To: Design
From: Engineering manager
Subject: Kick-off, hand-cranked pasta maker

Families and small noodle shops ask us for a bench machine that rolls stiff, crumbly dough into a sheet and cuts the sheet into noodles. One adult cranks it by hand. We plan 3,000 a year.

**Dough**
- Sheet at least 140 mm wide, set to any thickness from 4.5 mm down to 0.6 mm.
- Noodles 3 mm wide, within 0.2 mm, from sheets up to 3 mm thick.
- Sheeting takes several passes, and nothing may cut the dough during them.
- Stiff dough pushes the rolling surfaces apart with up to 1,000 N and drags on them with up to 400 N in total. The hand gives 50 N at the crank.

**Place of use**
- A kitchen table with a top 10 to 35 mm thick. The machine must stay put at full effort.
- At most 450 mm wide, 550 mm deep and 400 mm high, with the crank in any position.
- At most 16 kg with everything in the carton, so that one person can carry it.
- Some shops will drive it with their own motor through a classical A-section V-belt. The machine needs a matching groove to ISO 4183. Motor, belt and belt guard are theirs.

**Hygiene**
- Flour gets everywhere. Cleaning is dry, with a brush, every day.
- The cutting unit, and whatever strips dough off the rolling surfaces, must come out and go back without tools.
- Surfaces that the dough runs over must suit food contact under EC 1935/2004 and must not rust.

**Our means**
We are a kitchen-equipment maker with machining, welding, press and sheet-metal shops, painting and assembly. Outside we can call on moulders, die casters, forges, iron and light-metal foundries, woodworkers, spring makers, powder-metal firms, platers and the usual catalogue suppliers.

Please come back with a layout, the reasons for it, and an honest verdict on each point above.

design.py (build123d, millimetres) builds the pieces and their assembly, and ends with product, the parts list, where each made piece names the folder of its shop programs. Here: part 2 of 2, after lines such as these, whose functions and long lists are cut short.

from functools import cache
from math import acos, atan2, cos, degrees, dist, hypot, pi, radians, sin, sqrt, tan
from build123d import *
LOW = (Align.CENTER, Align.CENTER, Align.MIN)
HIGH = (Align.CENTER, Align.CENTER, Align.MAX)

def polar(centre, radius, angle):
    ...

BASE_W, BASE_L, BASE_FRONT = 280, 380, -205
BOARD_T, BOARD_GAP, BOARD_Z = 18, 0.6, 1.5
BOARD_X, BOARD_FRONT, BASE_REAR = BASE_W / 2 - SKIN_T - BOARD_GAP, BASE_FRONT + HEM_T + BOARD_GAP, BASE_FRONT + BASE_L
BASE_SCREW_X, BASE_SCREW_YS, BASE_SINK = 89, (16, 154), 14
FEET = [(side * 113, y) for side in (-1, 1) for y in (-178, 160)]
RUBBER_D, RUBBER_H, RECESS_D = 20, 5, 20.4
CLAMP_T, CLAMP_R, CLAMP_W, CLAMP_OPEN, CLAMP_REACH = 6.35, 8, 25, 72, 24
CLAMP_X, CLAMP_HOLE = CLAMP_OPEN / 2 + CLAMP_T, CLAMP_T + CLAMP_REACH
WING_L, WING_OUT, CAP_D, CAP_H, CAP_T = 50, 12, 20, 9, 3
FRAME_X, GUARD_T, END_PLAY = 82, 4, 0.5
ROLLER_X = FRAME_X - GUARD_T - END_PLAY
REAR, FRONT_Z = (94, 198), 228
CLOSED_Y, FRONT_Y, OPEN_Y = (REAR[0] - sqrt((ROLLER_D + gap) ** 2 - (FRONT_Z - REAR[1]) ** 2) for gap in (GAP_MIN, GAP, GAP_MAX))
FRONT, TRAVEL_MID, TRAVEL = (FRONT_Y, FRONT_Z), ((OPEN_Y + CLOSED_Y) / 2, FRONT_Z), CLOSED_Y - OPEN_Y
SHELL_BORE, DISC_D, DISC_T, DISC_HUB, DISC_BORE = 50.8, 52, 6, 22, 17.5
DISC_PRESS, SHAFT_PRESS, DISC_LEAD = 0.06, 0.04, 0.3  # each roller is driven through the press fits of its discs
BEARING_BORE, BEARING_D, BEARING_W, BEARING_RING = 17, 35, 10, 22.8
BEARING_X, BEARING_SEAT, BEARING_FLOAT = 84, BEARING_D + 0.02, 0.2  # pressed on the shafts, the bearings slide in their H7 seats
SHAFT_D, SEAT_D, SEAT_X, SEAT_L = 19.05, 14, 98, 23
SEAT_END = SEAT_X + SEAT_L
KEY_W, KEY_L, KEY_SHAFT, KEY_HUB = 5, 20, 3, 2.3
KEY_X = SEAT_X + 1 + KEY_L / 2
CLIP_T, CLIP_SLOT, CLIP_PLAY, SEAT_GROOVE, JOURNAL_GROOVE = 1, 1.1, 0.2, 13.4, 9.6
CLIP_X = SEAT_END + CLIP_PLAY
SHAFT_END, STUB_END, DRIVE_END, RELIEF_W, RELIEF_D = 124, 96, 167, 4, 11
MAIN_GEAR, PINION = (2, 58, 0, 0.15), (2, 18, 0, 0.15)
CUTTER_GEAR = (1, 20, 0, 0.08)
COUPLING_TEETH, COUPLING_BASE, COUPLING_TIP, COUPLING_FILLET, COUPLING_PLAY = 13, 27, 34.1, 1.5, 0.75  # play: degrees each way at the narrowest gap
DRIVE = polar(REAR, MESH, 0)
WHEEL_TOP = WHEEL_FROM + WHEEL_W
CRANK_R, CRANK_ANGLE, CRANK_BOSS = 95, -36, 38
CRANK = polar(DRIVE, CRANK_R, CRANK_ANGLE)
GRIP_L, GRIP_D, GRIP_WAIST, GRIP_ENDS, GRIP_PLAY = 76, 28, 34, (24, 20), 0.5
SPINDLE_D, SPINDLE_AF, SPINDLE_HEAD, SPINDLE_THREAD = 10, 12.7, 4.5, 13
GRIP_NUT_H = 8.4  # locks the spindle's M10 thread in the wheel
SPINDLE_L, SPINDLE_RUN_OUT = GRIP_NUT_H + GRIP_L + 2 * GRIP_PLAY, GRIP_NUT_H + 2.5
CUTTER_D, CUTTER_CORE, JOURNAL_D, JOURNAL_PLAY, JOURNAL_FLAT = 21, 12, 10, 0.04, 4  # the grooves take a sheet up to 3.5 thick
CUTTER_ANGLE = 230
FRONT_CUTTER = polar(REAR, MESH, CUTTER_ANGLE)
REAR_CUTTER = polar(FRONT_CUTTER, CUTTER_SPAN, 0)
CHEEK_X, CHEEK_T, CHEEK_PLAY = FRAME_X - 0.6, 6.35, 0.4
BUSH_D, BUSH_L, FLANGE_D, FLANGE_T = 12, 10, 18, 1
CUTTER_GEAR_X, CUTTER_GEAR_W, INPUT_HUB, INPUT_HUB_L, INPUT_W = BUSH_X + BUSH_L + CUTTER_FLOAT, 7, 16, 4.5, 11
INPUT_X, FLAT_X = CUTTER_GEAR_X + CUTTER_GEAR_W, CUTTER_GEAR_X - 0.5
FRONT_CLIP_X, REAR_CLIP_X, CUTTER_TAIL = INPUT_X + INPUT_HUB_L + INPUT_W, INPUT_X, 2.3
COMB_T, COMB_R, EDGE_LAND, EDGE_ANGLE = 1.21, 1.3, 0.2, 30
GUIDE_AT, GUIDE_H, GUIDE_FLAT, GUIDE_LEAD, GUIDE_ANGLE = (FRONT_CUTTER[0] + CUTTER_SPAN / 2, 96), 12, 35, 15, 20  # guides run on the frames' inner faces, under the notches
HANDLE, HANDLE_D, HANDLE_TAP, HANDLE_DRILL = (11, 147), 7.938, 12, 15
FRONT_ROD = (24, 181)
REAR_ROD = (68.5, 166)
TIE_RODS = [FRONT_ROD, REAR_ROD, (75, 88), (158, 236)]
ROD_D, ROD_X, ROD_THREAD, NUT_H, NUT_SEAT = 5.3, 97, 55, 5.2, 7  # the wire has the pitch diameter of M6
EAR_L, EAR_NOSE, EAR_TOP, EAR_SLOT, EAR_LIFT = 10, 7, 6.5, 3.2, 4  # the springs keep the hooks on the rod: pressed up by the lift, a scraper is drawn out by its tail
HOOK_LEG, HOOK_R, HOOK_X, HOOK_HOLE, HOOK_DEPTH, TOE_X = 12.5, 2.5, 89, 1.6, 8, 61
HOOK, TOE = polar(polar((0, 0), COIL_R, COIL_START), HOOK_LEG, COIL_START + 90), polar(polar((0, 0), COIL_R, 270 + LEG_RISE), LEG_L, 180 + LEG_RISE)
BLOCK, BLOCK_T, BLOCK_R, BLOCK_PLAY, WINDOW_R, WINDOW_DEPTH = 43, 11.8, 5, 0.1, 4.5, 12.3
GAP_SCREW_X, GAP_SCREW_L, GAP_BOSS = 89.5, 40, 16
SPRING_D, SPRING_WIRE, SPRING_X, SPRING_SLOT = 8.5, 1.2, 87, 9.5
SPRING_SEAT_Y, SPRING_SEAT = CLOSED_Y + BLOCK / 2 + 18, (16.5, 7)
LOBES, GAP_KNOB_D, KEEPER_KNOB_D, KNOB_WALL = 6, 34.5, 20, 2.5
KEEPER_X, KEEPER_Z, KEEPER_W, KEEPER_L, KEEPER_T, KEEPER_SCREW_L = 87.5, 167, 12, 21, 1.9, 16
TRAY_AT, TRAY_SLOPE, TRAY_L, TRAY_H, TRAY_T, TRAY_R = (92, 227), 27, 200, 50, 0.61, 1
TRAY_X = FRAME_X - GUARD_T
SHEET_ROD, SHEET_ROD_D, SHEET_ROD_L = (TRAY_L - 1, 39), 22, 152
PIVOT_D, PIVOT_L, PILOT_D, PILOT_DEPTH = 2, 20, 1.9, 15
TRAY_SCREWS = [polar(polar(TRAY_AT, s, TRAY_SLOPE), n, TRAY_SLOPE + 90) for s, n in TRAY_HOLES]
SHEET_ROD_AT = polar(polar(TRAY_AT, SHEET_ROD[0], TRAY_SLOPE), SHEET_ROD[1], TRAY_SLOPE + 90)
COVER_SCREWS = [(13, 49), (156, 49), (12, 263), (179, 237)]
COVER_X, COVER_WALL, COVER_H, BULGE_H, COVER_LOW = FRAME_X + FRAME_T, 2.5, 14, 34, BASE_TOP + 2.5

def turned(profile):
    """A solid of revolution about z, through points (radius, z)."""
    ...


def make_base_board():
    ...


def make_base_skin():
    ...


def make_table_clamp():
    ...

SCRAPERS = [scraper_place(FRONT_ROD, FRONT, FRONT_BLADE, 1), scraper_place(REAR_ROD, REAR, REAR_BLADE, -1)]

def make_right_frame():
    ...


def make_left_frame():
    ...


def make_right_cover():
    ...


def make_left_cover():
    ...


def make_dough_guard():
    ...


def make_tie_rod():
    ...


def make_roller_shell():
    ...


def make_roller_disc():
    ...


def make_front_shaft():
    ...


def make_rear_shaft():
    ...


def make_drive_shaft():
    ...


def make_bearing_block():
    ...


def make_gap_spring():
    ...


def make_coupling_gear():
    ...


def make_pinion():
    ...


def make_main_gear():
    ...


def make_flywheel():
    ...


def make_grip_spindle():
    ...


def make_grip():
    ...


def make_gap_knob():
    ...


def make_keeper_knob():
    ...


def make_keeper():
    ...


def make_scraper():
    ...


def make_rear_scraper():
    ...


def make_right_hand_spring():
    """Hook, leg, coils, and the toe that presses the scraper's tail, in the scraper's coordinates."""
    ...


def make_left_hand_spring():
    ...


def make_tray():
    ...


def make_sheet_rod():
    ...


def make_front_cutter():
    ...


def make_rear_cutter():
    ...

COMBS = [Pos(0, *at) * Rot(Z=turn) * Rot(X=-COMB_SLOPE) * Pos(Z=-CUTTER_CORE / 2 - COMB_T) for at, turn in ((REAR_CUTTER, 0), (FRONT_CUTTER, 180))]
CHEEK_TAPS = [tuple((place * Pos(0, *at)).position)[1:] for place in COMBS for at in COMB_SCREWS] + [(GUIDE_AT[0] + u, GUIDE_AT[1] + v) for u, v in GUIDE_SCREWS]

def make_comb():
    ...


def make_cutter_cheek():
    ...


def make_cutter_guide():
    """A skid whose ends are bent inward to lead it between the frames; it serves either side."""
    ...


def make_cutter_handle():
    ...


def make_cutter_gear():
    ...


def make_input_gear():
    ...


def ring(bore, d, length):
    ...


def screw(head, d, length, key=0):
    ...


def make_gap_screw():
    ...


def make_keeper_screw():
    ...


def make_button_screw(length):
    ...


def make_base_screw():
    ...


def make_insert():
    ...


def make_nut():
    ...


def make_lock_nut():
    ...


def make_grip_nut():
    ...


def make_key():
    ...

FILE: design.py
def make_circlip(groove, lug, back, gap):
    with BuildPart() as clip:
        with BuildSketch():
            with Locations((0, 0.2 * back)):
                Circle(groove / 2 + 0.8 * back)
            with Locations((0, -0.3 * groove)):
                Rectangle(10, groove, align=(Align.CENTER, Align.MAX))
            Circle(groove / 2 + lug, mode=Mode.INTERSECT)
            Circle(groove / 2, mode=Mode.SUBTRACT)
            Rectangle(gap, 2 * groove, align=(Align.CENTER, Align.MAX), mode=Mode.SUBTRACT)
            with Locations([polar((0, 0), groove / 2 + lug / 2, angle) for angle in (-66, -114)]):
                Circle(0.85, mode=Mode.SUBTRACT)
        extrude(amount=CLIP_T)
    return clip.part


def make_pivot_pin():
    with BuildPart() as pin:
        Cylinder(PIVOT_D / 2, PIVOT_L, align=LOW)
        chamfer(pin.edges().filter_by(GeomType.CIRCLE), 0.1 * PIVOT_D)
    return pin.part


def make_bush():
    bore, body, end = JOURNAL_D / 2, BUSH_D / 2, FLANGE_T - BUSH_L
    return turned([(bore, end), (body - 0.45, end), (body, end + 0.8), (body, 0), (FLANGE_D / 2, 0), (FLANGE_D / 2, FLANGE_T), (bore + 0.3, FLANGE_T), (bore, FLANGE_T - 0.3)])


def make_foot():
    with BuildPart() as foot:
        Cone(0.445 * RUBBER_D, RUBBER_D / 2, RUBBER_H, align=HIGH)
        fillet(foot.edges().group_by(Axis.Z)[0], 1.5)
    return foot.part


def make_wing_screw():
    with BuildPart() as head:
        Cone(8, 6.25, 10, align=LOW)
        for side in (-1, 1):
            with BuildSketch(Plane.XZ):
                with Locations((side * 13, 13.5)):
                    Circle(6.5)
                with Locations((side * 3, 5.5)):
                    Rectangle(3, 7)
                make_hull()
            extrude(amount=2, both=True)
    return screw(head.part, 8, WING_L)


def make_clamp_cap():
    return turned([(0, 0), (4, 0), (4, CAP_H - CAP_T), (6.5, CAP_H - CAP_T), (CAP_D / 2, 0), (CAP_D / 2, -CAP_T), (0, -CAP_T)])


# ---------------------------------------------------------------- assembly

def across(x, at=(0, 0), turn=0, way=None):
    """A place at x on the axis through at: z points outward, or along way, and x is turned up from the rear by turn."""
    return Plane((x, *at), x_dir=(0, *polar((0, 0), 1, turn)), z_dir=(way or (-1 if x < 0 else 1), 0, 0)).location


def facing(x, y, z, turn=0):
    """A place whose z points to the front."""
    return Pos(x, y, z) * Rot(X=90) * Rot(Z=turn)


def meshed(turn, line, driver, driven):
    """The turn of a gear that lies in the direction line from its driver; driver and driven are numbers of teeth."""
    return line + 180 + (180 + (line - turn) * driver) / driven


SIDES = (-1, 1)
REAR_TURN = 0
FRONT_TURN = meshed(REAR_TURN, degrees(atan2(FRONT_Z - REAR[1], CLOSED_Y - REAR[0])), COUPLING_TEETH, COUPLING_TEETH) + COUPLING_PLAY
DRIVE_TURN = meshed(REAR_TURN, 0, MAIN_GEAR[1], PINION[1])
FRONT_CUTTER_TURN = meshed(REAR_TURN, CUTTER_ANGLE, MAIN_GEAR[1], PINION[1])
REAR_CUTTER_TURN = meshed(FRONT_CUTTER_TURN, 0, CUTTER_GEAR[1], CUTTER_GEAR[1])
KEYED = [(-1, REAR, REAR_TURN), (1, REAR, REAR_TURN), (-1, FRONT, FRONT_TURN), (1, DRIVE, DRIVE_TURN)]
GAP_HEAD_Y = FRONT_Y - BLOCK / 2 - GAP_SCREW_L
GRIP_X = SEAT_END + WHEEL_TOP
CLAMP = Pos(-20, BASE_REAR + 10, CLAMP_W / 2) * Rot(X=-90)
WING = CLAMP * Plane((CLAMP_X + WING_OUT, 0, CLAMP_HOLE), x_dir=(0, 0, 1), z_dir=(1, 0, 0)).location

if __name__ == "__main__":
    inner_ring, outer_ring = ring(BEARING_BORE, BEARING_RING, BEARING_W), ring(BEARING_RING + 0.6, BEARING_D, BEARING_W)

    bearings = [across(side * BEARING_X, at) for at in (REAR, FRONT, DRIVE) for side in SIDES]
    gap_knobs = [facing(side * GAP_SCREW_X, GAP_HEAD_Y, FRONT_Z, turn) for side, turn in zip(SIDES, (9, 30))]
    keeper_knobs = [facing(side * KEEPER_X, -KEEPER_T - KNOB_WALL, KEEPER_Z) for side in SIDES]
    guard, tie_rod, nut, key, shell, end_disc = make_dough_guard(), make_tie_rod(), make_nut(), make_key(), make_roller_shell(), make_roller_disc()
    coupling_gear, cutter_gear, cheek, comb, guide = make_coupling_gear(), make_cutter_gear(), make_cutter_cheek(), make_comb(), make_cutter_guide()
    gap_knob, keeper_knob, left_spring = make_gap_knob(), make_keeper_knob(), make_left_hand_spring()
    cover_screw, tray_screw, comb_screw = make_button_screw(20), make_button_screw(16), make_button_screw(8)
    assembly = Compound(children=[
        Pos(Z=BOARD_Z) * make_base_board(),  # Base board-1
        Pos() * make_base_skin(),  # Base skin-1
        *[Pos(side * BASE_SCREW_X, y, BOARD_Z + 0.28) * Rot(X=180) * make_base_screw() for side in SIDES for y in BASE_SCREW_YS],  # Base screw

        *[Pos(*at, RUBBER_H) * make_foot() for at in FEET],  # Foot
        across(-FRAME_X, way=1) * make_left_frame(),  # Left frame-1
        across(FRAME_X) * make_right_frame(),  # Right frame-1
        *[across(0, at) * tie_rod for at in TIE_RODS],  # Tie rod
        *[across(side * x, at) * nut for x in (FRAME_X - NUT_H, FRAME_X + NUT_SEAT) for at in TIE_RODS for side in SIDES],  # Nut
        across(-COVER_X, way=1) * make_left_cover(),  # Left cover-1
        across(COVER_X) * make_right_cover(),  # Right cover-1
        *[across(side * COVER_X, at, way=-side) * make_insert() for side in SIDES for at in COVER_SCREWS],  # Insert
        *[across(side * FRAME_X, at, way=-side) * cover_screw for side in SIDES for at in COVER_SCREWS],  # Cover screw
        *[across(x, way=1) * guard for x in (-FRAME_X, TRAY_X)],  # Dough guard
        *[place * inner_ring for place in bearings],  # Bearing inner ring
        *[place * outer_ring for place in bearings],  # Bearing outer ring
        across(0, REAR, REAR_TURN) * make_rear_shaft(),  # Rear shaft-1
        across(0, FRONT, FRONT_TURN) * make_front_shaft(),  # Front shaft-1
        *[across(0, at) * shell for at in (REAR, FRONT)],  # Roller shell
        *[across(side * (ROLLER_X - DISC_T), at) * end_disc for at in (REAR, FRONT) for side in SIDES],  # Roller disc
        *[across(side * (COVER_X - BLOCK_T), FRONT) * make_bearing_block() for side in SIDES],  # Bearing block
        *[facing(side * SPRING_X, SPRING_SEAT_Y, FRONT_Z) * make_gap_spring() for side in SIDES],  # Gap spring
        *[place * make_gap_screw() for place in gap_knobs],  # Gap screw
        *[place * gap_knob for place in gap_knobs],  # Gap knob
        SCRAPERS[0] * make_scraper(),  # Scraper-1
        SCRAPERS[1] * make_rear_scraper(),  # Rear scraper-1
        *[place * make_right_hand_spring() for place in SCRAPERS],  # Right-hand spring
        *[place * left_spring for place in SCRAPERS],  # Left-hand spring
        across(0, DRIVE, DRIVE_TURN) * make_drive_shaft(),  # Drive shaft-1
        *[across(side * KEY_X, at, turn) * Pos(X=SEAT_D / 2 - KEY_SHAFT) * Rot(Y=90) * key for side, at, turn in KEYED],  # Key
        *[across(-SEAT_X, at, turn) * coupling_gear for at, turn in ((REAR, REAR_TURN), (FRONT, FRONT_TURN))],  # Coupling gear
        across(SEAT_X, REAR, REAR_TURN) * make_main_gear(),  # Main gear-1
        across(SEAT_X, DRIVE, DRIVE_TURN) * make_pinion(),  # Pinion-1
        *[across(side * CLIP_X, at) * make_circlip(SEAT_GROOVE, 3.5, 2.1, 3.3) for side, at, _ in KEYED[:3]],  # Roller circlip
        across(SEAT_END, DRIVE, CRANK_ANGLE) * make_flywheel(),  # Flywheel-1
        across(GRIP_X, DRIVE) * make_lock_nut(),  # Lock nut-1
        across(GRIP_X, CRANK) * make_grip_spindle(),  # Grip spindle-1
        across(GRIP_X, CRANK) * make_grip_nut(),  # Grip nut-1
        across(GRIP_X + GRIP_NUT_H + GRIP_PLAY, CRANK) * make_grip(),  # Grip-1
        *[across(x, way=1) * cheek for x in (-CHEEK_X - CHEEK_T, CHEEK_X)],  # Cutter cheek
        *[across(side * CHEEK_X, at, way=-side) * make_bush() for side in SIDES for at in (FRONT_CUTTER, REAR_CUTTER)],  # Bush
        across(0, FRONT_CUTTER, FRONT_CUTTER_TURN) * make_front_cutter(),  # Front cutter-1
        across(0, REAR_CUTTER, REAR_CUTTER_TURN) * make_rear_cutter(),  # Rear cutter-1
        *[place * comb for place in COMBS],  # Comb
        *[across(side * (CHEEK_X - COMB_T), at, way=-side) * comb_screw for side in SIDES for at in CHEEK_TAPS],  # Comb screw
        *[across(side * CHEEK_X, GUIDE_AT, 90 + 90 * side, -side) * guide for side in SIDES],  # Cutter guide
        across(0, HANDLE) * make_cutter_handle(),  # Cutter handle-1
        *[across(side * (CHEEK_X + CHEEK_T), HANDLE) * tray_screw for side in SIDES],  # Handle screw
        *[across(CUTTER_GEAR_X, at, turn) * cutter_gear for at, turn in ((FRONT_CUTTER, FRONT_CUTTER_TURN), (REAR_CUTTER, REAR_CUTTER_TURN))],  # Cutter gear
        across(INPUT_X, FRONT_CUTTER, FRONT_CUTTER_TURN) * make_input_gear(),  # Input gear-1
        *[across(x, at, turn + 90) * make_circlip(JOURNAL_GROOVE, 3.3, 1.8, 2.4) for x, at, turn in ((FRONT_CLIP_X, FRONT_CUTTER, FRONT_CUTTER_TURN), (REAR_CLIP_X, REAR_CUTTER, REAR_CUTTER_TURN))],  # Cutter circlip
        *[facing(side * KEEPER_X, 0, KEEPER_Z) * make_keeper() for side in SIDES],  # Keeper
        *[place * make_keeper_screw() for place in keeper_knobs],  # Keeper screw
        *[place * keeper_knob for place in keeper_knobs],  # Keeper knob
        Pos(0, *TRAY_AT) * Rot(X=TRAY_SLOPE) * make_tray(),  # Tray-1
        *[across(side * (TRAY_X - TRAY_T), at, way=-side) * tray_screw for side in SIDES for at in TRAY_SCREWS],  # Tray screw
        across(0, SHEET_ROD_AT) * make_sheet_rod(),  # Sheet rod-1
        *[across(side * (SHEET_ROD_L / 2 - PILOT_DEPTH), SHEET_ROD_AT) * make_pivot_pin() for side in SIDES],  # Pivot pin
        CLAMP * make_table_clamp(),  # Table clamp-1
        WING * make_wing_screw(),  # Wing screw-1
        WING * Pos(Z=-WING_L) * make_clamp_cap(),  # Clamp cap-1
    ])

    def made(folder, material, finish, **more):
        return {"folder": folder, "material": material, "finish": finish, **more}

    def copies(name, *numbers):
        return [f"{name}-{n}" for n in numbers]

    def bearing(*numbers):
        return copies("Bearing inner ring", *numbers) + copies("Bearing outer ring", *numbers)

    def put(names, way, travel=40):
        return {"put": names, "from": way, "travel": travel}

    def reach(names, way, out):
        return {"put": names, "path": [[26 * v for v in way], [50 * v for v in out]]}

    def hinge(name, at, on="frame", **more):
        return {"name": name, "type": "hinge", "on": on, "moves": name, "at": [0, *at], "axis": [1, 0, 0], **more}

    LEFT, RIGHT, FORE, AFT, UP, DOWN = [-1, 0, 0], [1, 0, 0], [0, -1, 0], [0, 1, 0], [0, 0, 1], [0, 0, -1]
    RED, STAINLESS = "#9b1426", "stainless steel 304"
    NIP = [(front + rear) / 2 for front, rear in zip(FRONT, REAR)]
    GAP_TURNS = [(y - FRONT_Y) / 1.25 * 360 for y in (OPEN_Y, CLOSED_Y)]
    KNOB_OUT, CLAMP_OUT = -(GAP_HEAD_Y + GAP_SCREW_L + 1) / 1.25 * 360, -(KEEPER_SCREW_L - KEEPER_T - KNOB_WALL + 0.5) * 360
    WING_TURNS = [mm / 1.25 * 360 for mm in (WING_OUT + CLAMP_T + CAP_H - CAP_T - WING_L, WING_OUT)]

    def thread(male, d, pitch, start, end):
        return {"male": male, "d": d, "pitch": pitch, "from": list(start), "to": list(end)}

    def side_steps(n, name, inward):
        return [{"put": [f"{name} frame-1"]}, put([f"Bearing block-{n}"], inward), put([f"Gap spring-{n}"], inward)]

    def shaft_fittings(n, name):
        roller = [put([f"Roller disc-{2 * n - 1}"], LEFT, 60), put([f"Roller shell-{n}"], RIGHT, 210), put([f"Roller disc-{2 * n}"], RIGHT, 60)] if n < 3 else []
        return [{"put": [f"{name} shaft-1"]}, *roller, put(bearing(2 * n - 1), LEFT, 50), put(bearing(2 * n), RIGHT, 90)]

    def rod_steps(n):
        springs = [put([f"{hand}-hand spring-{n}"], list(side * SCRAPERS[n - 1].x_axis.direction)) for side, hand in zip(SIDES, ("Left", "Right"))] if n < 3 else []
        return [{"put": [f"Tie rod-{n}"]}, *springs, put([f"Nut-{2 * n - 1}"], LEFT, 25), put([f"Nut-{2 * n}"], RIGHT, 25)]

    def hook_on(name, n, way):
        turned_off = SCRAPERS[n - 1] * Rot(X=-10)
        moves = [(turned_off * Pos(0, *move)).position - turned_off.position for move in ((0, EAR_LIFT), (-7, 0), (-40, -20))]
        return {"put": [name], "turn": {"at": [0, *TIE_RODS[n - 1]], "axis": RIGHT, "angle": -10 * way}, "path": [list(move) for move in moves]}

    def cover_steps(n, name, outward):
        inward, numbers = [-v for v in outward], range(4 * n - 3, 4 * n + 1)
        return [{"group": f"{name} cover", "steps": [{"put": [f"{name} cover-1"]}, put(copies("Insert", *numbers), inward, 12)]},
                put([f"@{name} cover"], outward, 70),
                *[reach([f"Cover screw-{k}"], inward, FORE if k % 2 else AFT) for k in numbers]]

    def knob_steps(name, n):
        return [{"group": f"{name} knob {n}", "steps": [{"put": [f"{name} screw-{n}"]}, put([f"{name} knob-{n}"], FORE)]}, put([f"@{name} knob {n}"], FORE)]

    product = {
        "name": "Hand-cranked noodle machine",
        "yearly": 3000,
        "pieces": {
            "Base board": made("base_board", "plywood", "plywood"),
            "Base skin": made("base_skin", "stainless steel 430", "polished stainless steel"),
            "Left frame": made("left_frame", "cast iron", "silver paint"),
            "Right frame": made("right_frame", "cast iron", "silver paint"),
            "Tie rod": made("tie_rod", "cold-heading steel C10C", "zinc steel"),
            "Left cover": made("left_cover", "ABS", f"{RED} plastic"),
            "Right cover": made("right_cover", "ABS", f"{RED} plastic"),
            "Dough guard": made("dough_guard", "PP", "white plastic"),
            "Rear shaft": made("rear_shaft", "steel C45", "blackened steel"),
            "Front shaft": made("front_shaft", "steel C45", "blackened steel"),
            "Drive shaft": made("drive_shaft", "steel C45", "blackened steel", threads=[thread(True, SEAT_D, 2, (0, 0, SEAT_END + 3), (0, 0, DRIVE_END))]),
            "Roller shell": made("roller_shell", STAINLESS, "polished stainless steel"),
            "Roller disc": made("roller_disc", "stainless steel 303", "stainless steel"),
            "Bearing block": made("bearing_block", "sintered steel", "blackened steel"),
            "Gap spring": made("gap_spring", "spring steel", "blackened steel"),
            "Gap knob": made("gap_knob", "ABS", "#e0231a plastic"),
            "Scraper": made("scraper", STAINLESS, "polished stainless steel"),
            "Rear scraper": made("rear_scraper", STAINLESS, "polished stainless steel"),
            "Right-hand spring": made("right_hand_spring", "stainless spring steel 301", "stainless steel", flexible=True),
            "Left-hand spring": made("left_hand_spring", "stainless spring steel 301", "stainless steel", flexible=True),
            "Coupling gear": made("coupling_gear", "sintered steel", "blackened steel"),
            "Main gear": made("main_gear", "cast iron", "blackened steel"),
            "Pinion": made("pinion", "steel C45", "blackened steel"),
            "Flywheel": made("flywheel", "cast iron", f"{RED} paint", threads=[thread(False, SEAT_D, 2, (0, 0, 0), (0, 0, WHEEL_TOP)), thread(False, SPINDLE_D, 1.5, (CRANK_R, 0, WHEEL_TOP - SPINDLE_THREAD), (CRANK_R, 0, WHEEL_TOP))]),
            "Grip spindle": made("grip_spindle", "steel C45", "zinc steel", threads=[thread(True, SPINDLE_D, 1.5, (0, 0, -SPINDLE_THREAD), (0, 0, SPINDLE_RUN_OUT))]),
            "Grip": made("grip", "PP", "#dcd050 plastic"),
            "Cutter cheek": made("cutter_cheek", STAINLESS, "stainless steel"),
            "Front cutter": made("front_cutter", "stainless steel 420", "stainless steel"),
            "Rear cutter": made("rear_cutter", "stainless steel 420", "stainless steel"),
            "Comb": made("comb", STAINLESS, "stainless steel"),
            "Cutter guide": made("cutter_guide", STAINLESS, "stainless steel"),
            "Cutter handle": made("cutter_handle", "stainless steel 303", "stainless steel"),
            "Cutter gear": made("cutter_gear", "sintered steel", "blackened steel"),
            "Input gear": made("input_gear", "sintered steel", "blackened steel"),
            "Keeper": made("keeper", STAINLESS, "stainless steel"),
            "Keeper knob": made("keeper_knob", "ABS", "#e0231a plastic"),
            "Tray": made("tray", STAINLESS, "polished stainless steel"),
            "Sheet rod": made("sheet_rod", "beech", "beech"),
            "Table clamp": made("table_clamp", "mild steel S235", "zinc steel"),
            "Wing screw": {"bought": f"wing screw M8 x {WING_L}, DIN 316, zinc steel", "material": "malleable iron and steel 4.6", "finish": "zinc steel", "grams": 37,
                           "threads": [thread(True, 8, 1.25, (0, 0, -WING_L), (0, 0, 0))]},
            "Clamp cap": {"bought": f"push-on pressure cap for M8 screws, {CAP_D} across", "material": "PA6", "finish": "black plastic", "grams": 2},
            "Foot": {"bought": f"self-adhesive rubber foot {RUBBER_D} x {RUBBER_H}, 6 kg", "material": "polyurethane rubber", "finish": "black rubber", "grams": 1.5},
            "Base screw": {"bought": "ISO10642 M6x30"},
            "Nut": {"bought": "ISO4032 M6"},
            "Lock nut": {"bought": "ISO4035 M14"},
            "Grip nut": {"bought": "ISO4032 M10"},
            "Insert": {"bought": "INSERT M4x8"},
            "Cover screw": {"bought": "ISO7380 M4x20"},
            "Tray screw": {"bought": "ISO7380 M4x16", "finish": "stainless steel", "material": "stainless steel A2"},
            "Comb screw": {"bought": "ISO7380 M4x8", "finish": "stainless steel", "material": "stainless steel A2"},
            "Handle screw": {"bought": "ISO7380 M4x16", "finish": "stainless steel", "material": "stainless steel A2"},
            "Gap screw": {"bought": f"ISO4017 M8x{GAP_SCREW_L}"},
            "Keeper screw": {"bought": f"ISO4017 M6x{KEEPER_SCREW_L}"},
            "Bearing inner ring": {"bought": "BEARING 6003"},
            "Bearing outer ring": {"bought": "BEARING 6003"},
            "Key": {"bought": "parallel key DIN6885 A 5 x 5 x 20, steel C45", "material": "steel C45", "finish": "bright steel", "grams": 3.7},
            "Roller circlip": {"bought": "shaft circlip DIN 471 14 x 1, groove 13.4 x 1.1", "material": "spring steel", "finish": "blackened spring steel", "grams": 0.65, "flexible": True},
            "Cutter circlip": {"bought": "shaft circlip DIN 471 10 x 1, groove 9.6 x 1.1", "material": "spring steel", "finish": "blackened spring steel", "grams": 0.35, "flexible": True},
            "Bush": {"bought": "flanged plain bush 10 x 12 x 10, flange 18, plastic", "material": "filled pa6 with solid lubricant", "finish": "dark grey plastic", "grams": 0.71},
            "Pivot pin": {"bought": f"ISO2338 {PIVOT_D}x{PIVOT_L}", "finish": "stainless steel", "material": "stainless steel A2"},
        },
        "bodies": {
            "frame": ["Base board-1"],
            "crank": ["Drive shaft-1", "Pinion-1", "Key-4", "Flywheel-1", "Lock nut-1", "Grip spindle-1", "Grip nut-1", *copies("Bearing inner ring", 5, 6)],
            "grip": ["Grip-1"],
            "rear roller": ["Rear shaft-1", "Roller shell-1", "Main gear-1", "Coupling gear-1", *[c for name in ("Roller disc", "Bearing inner ring", "Key", "Roller circlip") for c in copies(name, 1, 2)]],
            "gap": [*copies("Bearing block", 1, 2), *copies("Bearing outer ring", 3, 4)],  # the two blocks slide separately and are set alike
            "front roller": ["Front shaft-1", "Roller shell-2", "Coupling gear-2", "Key-3", "Roller circlip-3", *copies("Roller disc", 3, 4), *copies("Bearing inner ring", 3, 4)],
            "front scraper": ["Scraper-1"],
            "rear scraper": ["Rear scraper-1"],
            "cutter": [*[c for name in ("Cutter cheek", "Comb", "Cutter guide", "Handle screw") for c in copies(name, 1, 2)], "Cutter handle-1", *copies("Bush", 1, 2, 3, 4), *copies("Comb screw", *range(1, 13))],
            "front cutter": ["Front cutter-1", "Cutter gear-1", "Input gear-1", "Cutter circlip-1"],
            "rear cutter": ["Rear cutter-1", "Cutter gear-2", "Cutter circlip-2"],
            "sheet rod": ["Sheet rod-1", *copies("Pivot pin", 1, 2)],
            "wing screw": ["Wing screw-1", "Clamp cap-1"],
            **{f"{name} {body}": [f"{piece}-{n}" for piece in pieces] for n, name in ((1, "left"), (2, "right"))
               for body, pieces in (("knob", ["Gap screw", "Gap knob"]), ("clamp", ["Keeper screw", "Keeper knob"]), ("keeper", ["Keeper"]))},
        },
        "joins": [
            *[[f"Roller disc-{n}", other, "press"] for n in range(1, 5) for other in (f"Roller shell-{(n + 1) // 2}", "Rear shaft-1" if n < 3 else "Front shaft-1")],
            *[[f"Bearing inner ring-{n}", f"{name} shaft-1", "press"] for n, name in enumerate(["Rear", "Rear", "Front", "Front", "Drive", "Drive"], 1)],
            *[[f"Insert-{n}", "Left cover-1" if n < 5 else "Right cover-1", "press"] for n in range(1, 9)],  # knurled, and melted in
            *[[f"Bush-{n}", f"Cutter cheek-{(n + 1) // 2}", "press"] for n in range(1, 5)],  # sold oversize for an H7 hole, and drawn at its nominal size
            *[[f"{name} knob-{n}", f"{name} screw-{n}", "overmould"] for name in ("Gap", "Keeper") for n in (1, 2)],
            *[[f"Pivot pin-{n}", "Sheet rod-1", "press"] for n in (1, 2)],
            *[[f"Foot-{n}", "Base board-1", "glue"] for n in range(1, 5)],
            ["Clamp cap-1", "Wing screw-1", "press"],
        ],

        "joints": [
            hinge("crank", DRIVE), hinge("grip", CRANK, "crank"), hinge("rear roller", REAR), hinge("sheet rod", SHEET_ROD_AT, lifts_off=True),
            {"name": "gap", "type": "slide", "on": "frame", "moves": "gap", "at": [0, *FRONT], "axis": AFT, "range": [OPEN_Y - FRONT_Y, CLOSED_Y - FRONT_Y]},
            hinge("front roller", FRONT, "gap"),
            # The scrapers' ranges are those in which they follow the rollers; for cleaning they are unhooked, as they go in
            hinge("front scraper", FRONT_ROD, range=[-3, 5]), hinge("rear scraper", REAR_ROD, range=[-3, 3]),
            {"name": "cutter", "type": "slide", "on": "frame", "moves": "cutter", "at": [0, *FRONT_CUTTER], "axis": FORE, "range": [0, 110], "comes_out": True,
             "after": {"left clamp": -180, "right clamp": -180, "left keeper": -90, "right keeper": 90}},
            hinge("front cutter", FRONT_CUTTER, "cutter"), hinge("rear cutter", REAR_CUTTER, "cutter"),
            {"name": "wing screw", "type": "screw", "on": "frame", "moves": "wing screw", "at": list(WING.position), "axis": LEFT, "pitch": 1.25, "range": WING_TURNS},
            *[joint for side, n, name in ((-1, 1, "left"), (1, 2, "right")) for joint in (
                {"name": f"{name} knob", "type": "screw", "on": "frame", "moves": f"{name} knob", "at": [side * GAP_SCREW_X, 0, FRONT_Z], "axis": AFT, "pitch": 1.25, "range": [KNOB_OUT, GAP_TURNS[1]], "comes_out": True,
                 "after": {"right knob": GAP_TURNS[1]} if side < 0 else {"left knob": GAP_TURNS[0]}},
                {"name": f"{name} clamp", "type": "screw", "on": "frame", "moves": f"{name} clamp", "at": [side * KEEPER_X, 0, KEEPER_Z], "axis": AFT, "pitch": 1, "range": [CLAMP_OUT, 0], "comes_out": True},
                {"name": f"{name} keeper", "type": "hinge", "on": "frame", "moves": f"{name} keeper", "at": [side * KEEPER_X, 0, KEEPER_Z], "axis": AFT,
                 "after": {f"{name} clamp": -180}, "holds_by": [f"Keeper knob-{n}", f"Keeper-{n}"]})],
        ],
        "stops": [{"joint": "gap", "at": y - FRONT_Y, "between": ["Bearing block-1", "Left frame-1"]} for y in (OPEN_Y, CLOSED_Y)]
        + [{"joint": "cutter", "at": 0, "between": ["Cutter cheek-1", "Left frame-1"]}]
        + [{"joint": "wing screw", "at": turn, "between": [name, "Table clamp-1"]} for turn, name in zip(WING_TURNS, ("Clamp cap-1", "Wing screw-1"))],
        "couples": [
            {"follows": "rear roller", "drive": "crank", "ratio": -PINION[1] / MAIN_GEAR[1], "between": ["Main gear-1", "Pinion-1"]},
            {"follows": "front roller", "drive": "rear roller", "ratio": -1, "between": ["Coupling gear-2", "Coupling gear-1"]},
            {"follows": "front cutter", "drive": "rear roller", "ratio": -MAIN_GEAR[1] / PINION[1], "between": ["Input gear-1", "Main gear-1"]},
            {"follows": "rear cutter", "drive": "front cutter", "ratio": -1, "between": ["Cutter gear-2", "Cutter gear-1"]},
        ],
        "followers": [
            {"joint": "gap", "between": ["Bearing block-2", "Gap screw-2"], "toward": -1},  # the left block follows its own screw likewise
            {"joint": "front scraper", "between": ["Scraper-1", "Roller shell-2"], "toward": 1},
            {"joint": "rear scraper", "between": ["Rear scraper-1", "Roller shell-1"], "toward": -1},
        ],
        "springs": [
            *[{"copy": f"Gap spring-{n}", "from": ["frame", [side * SPRING_X, SPRING_SEAT_Y, FRONT_Z]], "to": ["gap", [side * SPRING_X, FRONT_Y + BLOCK / 2, FRONT_Z]]} for n, side in enumerate(SIDES, 1)],
            *[{"copy": f"{hand}-hand spring-{n}", "from": ["frame", list((place * Pos(side * HOOK_X, *HOOK)).position)],
               "to": [body, list((place * Pos(side * (TOE_X + 1), *TOE)).position)]}
              for n, (place, body) in enumerate(zip(SCRAPERS, ("front scraper", "rear scraper")), 1) for side, hand in zip(SIDES, ("Left", "Right"))],
        ],
        "order": [
            *side_steps(1, "Left", RIGHT),
            *[step for n, name in enumerate(("Rear", "Front", "Drive"), 1) for step in ({"group": f"{name} shaft", "steps": shaft_fittings(n, name)}, put([f"@{name} shaft"], RIGHT, 60))],
            *[step for n in range(1, 5) for step in ({"group": f"rod {n}", "steps": rod_steps(n)}, put([f"@rod {n}"], RIGHT, 200))],
            {"group": "right side", "steps": side_steps(2, "Right", LEFT)}, put(["@right side"], RIGHT, 90),
            # The frames stand on their milled feet on a flat plate, the backs of their notches against one bar, while these nuts are tightened.
            put(copies("Nut", 9, 11, 13, 15), LEFT, 15), put(copies("Nut", 10, 12, 14, 16), RIGHT, 15),
            hook_on("Scraper-1", 1, 1), hook_on("Rear scraper-1", 2, -1),
            put(copies("Dough guard", 1, 2), UP, 110),
            *[put([f"Key-{n}"], [0, *polar((0, 0), 1, turn)], 8) for n, (_, _, turn) in enumerate(KEYED, 1)],
            put(["Coupling gear-1"], LEFT), put(["Coupling gear-2"], LEFT), put(copies("Roller circlip", 1, 3), LEFT, 6),
            {"group": "cutter", "steps": [
                {"put": ["Front cutter-1"]}, put(["Rear cutter-1"], AFT),  # the rollers lie meshed in a cradle until the cheeks shut them in
                {"group": "left cheek", "steps": [{"put": ["Cutter cheek-1"]}, put(copies("Bush", 1, 2), RIGHT)]}, put(["@left cheek"], LEFT),
                {"group": "right cheek", "steps": [{"put": ["Cutter cheek-2"]}, put(copies("Bush", 3, 4), LEFT)]}, put(["@right cheek"], RIGHT),
                *[put([f"Comb-{n}"], list(place.y_axis.direction)) for n, place in enumerate(COMBS, 1)],
                *[reach(copies("Comb screw", first + 2 * k, first + 2 * k + 1), way, place.y_axis.direction) for k, place in enumerate(COMBS) for first, way in ((1, RIGHT), (7, LEFT))],
                put(copies("Cutter guide", 1, 2), DOWN), reach(copies("Comb screw", 5, 6), RIGHT, DOWN), reach(copies("Comb screw", 11, 12), LEFT, DOWN),
                put(["Cutter handle-1"], FORE), put(["Handle screw-1"], LEFT), put(["Handle screw-2"], RIGHT),
                put(["Cutter gear-2"], RIGHT), put(["Cutter circlip-2"], RIGHT, 6), put(["Cutter gear-1"], RIGHT), put(["Input gear-1"], RIGHT), put(["Cutter circlip-1"], RIGHT, 6)]},
            put(["@cutter"], FORE, 110),
            put(["Main gear-1"], RIGHT), put(["Roller circlip-2"], RIGHT, 6), put(["Pinion-1"], RIGHT, 65),
            *cover_steps(1, "Left", LEFT), *cover_steps(2, "Right", RIGHT),
            *knob_steps("Gap", 1), *knob_steps("Gap", 2),
            {"group": "base", "steps": [{"put": ["Base skin-1"]}, put(["Base board-1"], AFT, BASE_L)]}, put(["@base"], DOWN), put(copies("Base screw", 1, 2, 3, 4), DOWN),
            put(copies("Foot", 1, 2, 3, 4), DOWN),
            put(copies("Keeper", 1, 2), FORE), *knob_steps("Keeper", 1), *knob_steps("Keeper", 2),
            put(["Tray-1"], UP, 80), put(copies("Tray screw", 1, 2), RIGHT, 18), put(copies("Tray screw", 3, 4), LEFT, 18),
            {"group": "sheet rod", "steps": [{"put": ["Sheet rod-1"]}, put(["Pivot pin-1"], LEFT), put(["Pivot pin-2"], RIGHT)]}, put(["@sheet rod"], UP),
            put(["Flywheel-1"], RIGHT, 50), put(["Lock nut-1"], RIGHT, 15),
            {"group": "handle", "steps": [{"put": ["Grip spindle-1"]}, put(["Grip-1"], LEFT, 100), put(["Grip nut-1"], LEFT, 25)]}, put(["@handle"], RIGHT, 20),
            {"group": "table clamp", "steps": [{"put": ["Table clamp-1"]}, put(["Wing screw-1"], RIGHT, WING_L), {"put": ["Clamp cap-1"], "path": [[-CAP_H, 0, 0], [0, 0, 30]]}]}, put(["@table clamp"], AFT),
        ],
        "tolerances": {"Roller disc": {"features": [{"at": [(DISC_D + DISC_PRESS) / 2, 0, DISC_T / 2], "size": "h7"}]}},
        "beside": ["Table clamp-1", "Wing screw-1", "Clamp cap-1"],
        "show": [
            {"move": {"crank": -1160}, "seconds": 4, "steady": True},
            {"move": {"left knob": GAP_TURNS[0], "right knob": GAP_TURNS[0]}, "seconds": 1},
            {"move": {"left knob": 0, "right knob": 0}, "seconds": 1},
        ],
        "spec": {
            "size": [None, None, 365], "grams": 14200,
            "work": [{"drive": "crank", "by": "arm", "out": "rear roller", "travel": 110, "newtons": 12000}],
            "loads": [{"joint": "crank", "newton_metres": 4.75}, {"on": "Roller shell-2", "newtons": 1000, "way": [0, FRONT_Y - REAR[0], FRONT_Z - REAR[1]], "at": [0, *NIP]}],
        },
    }
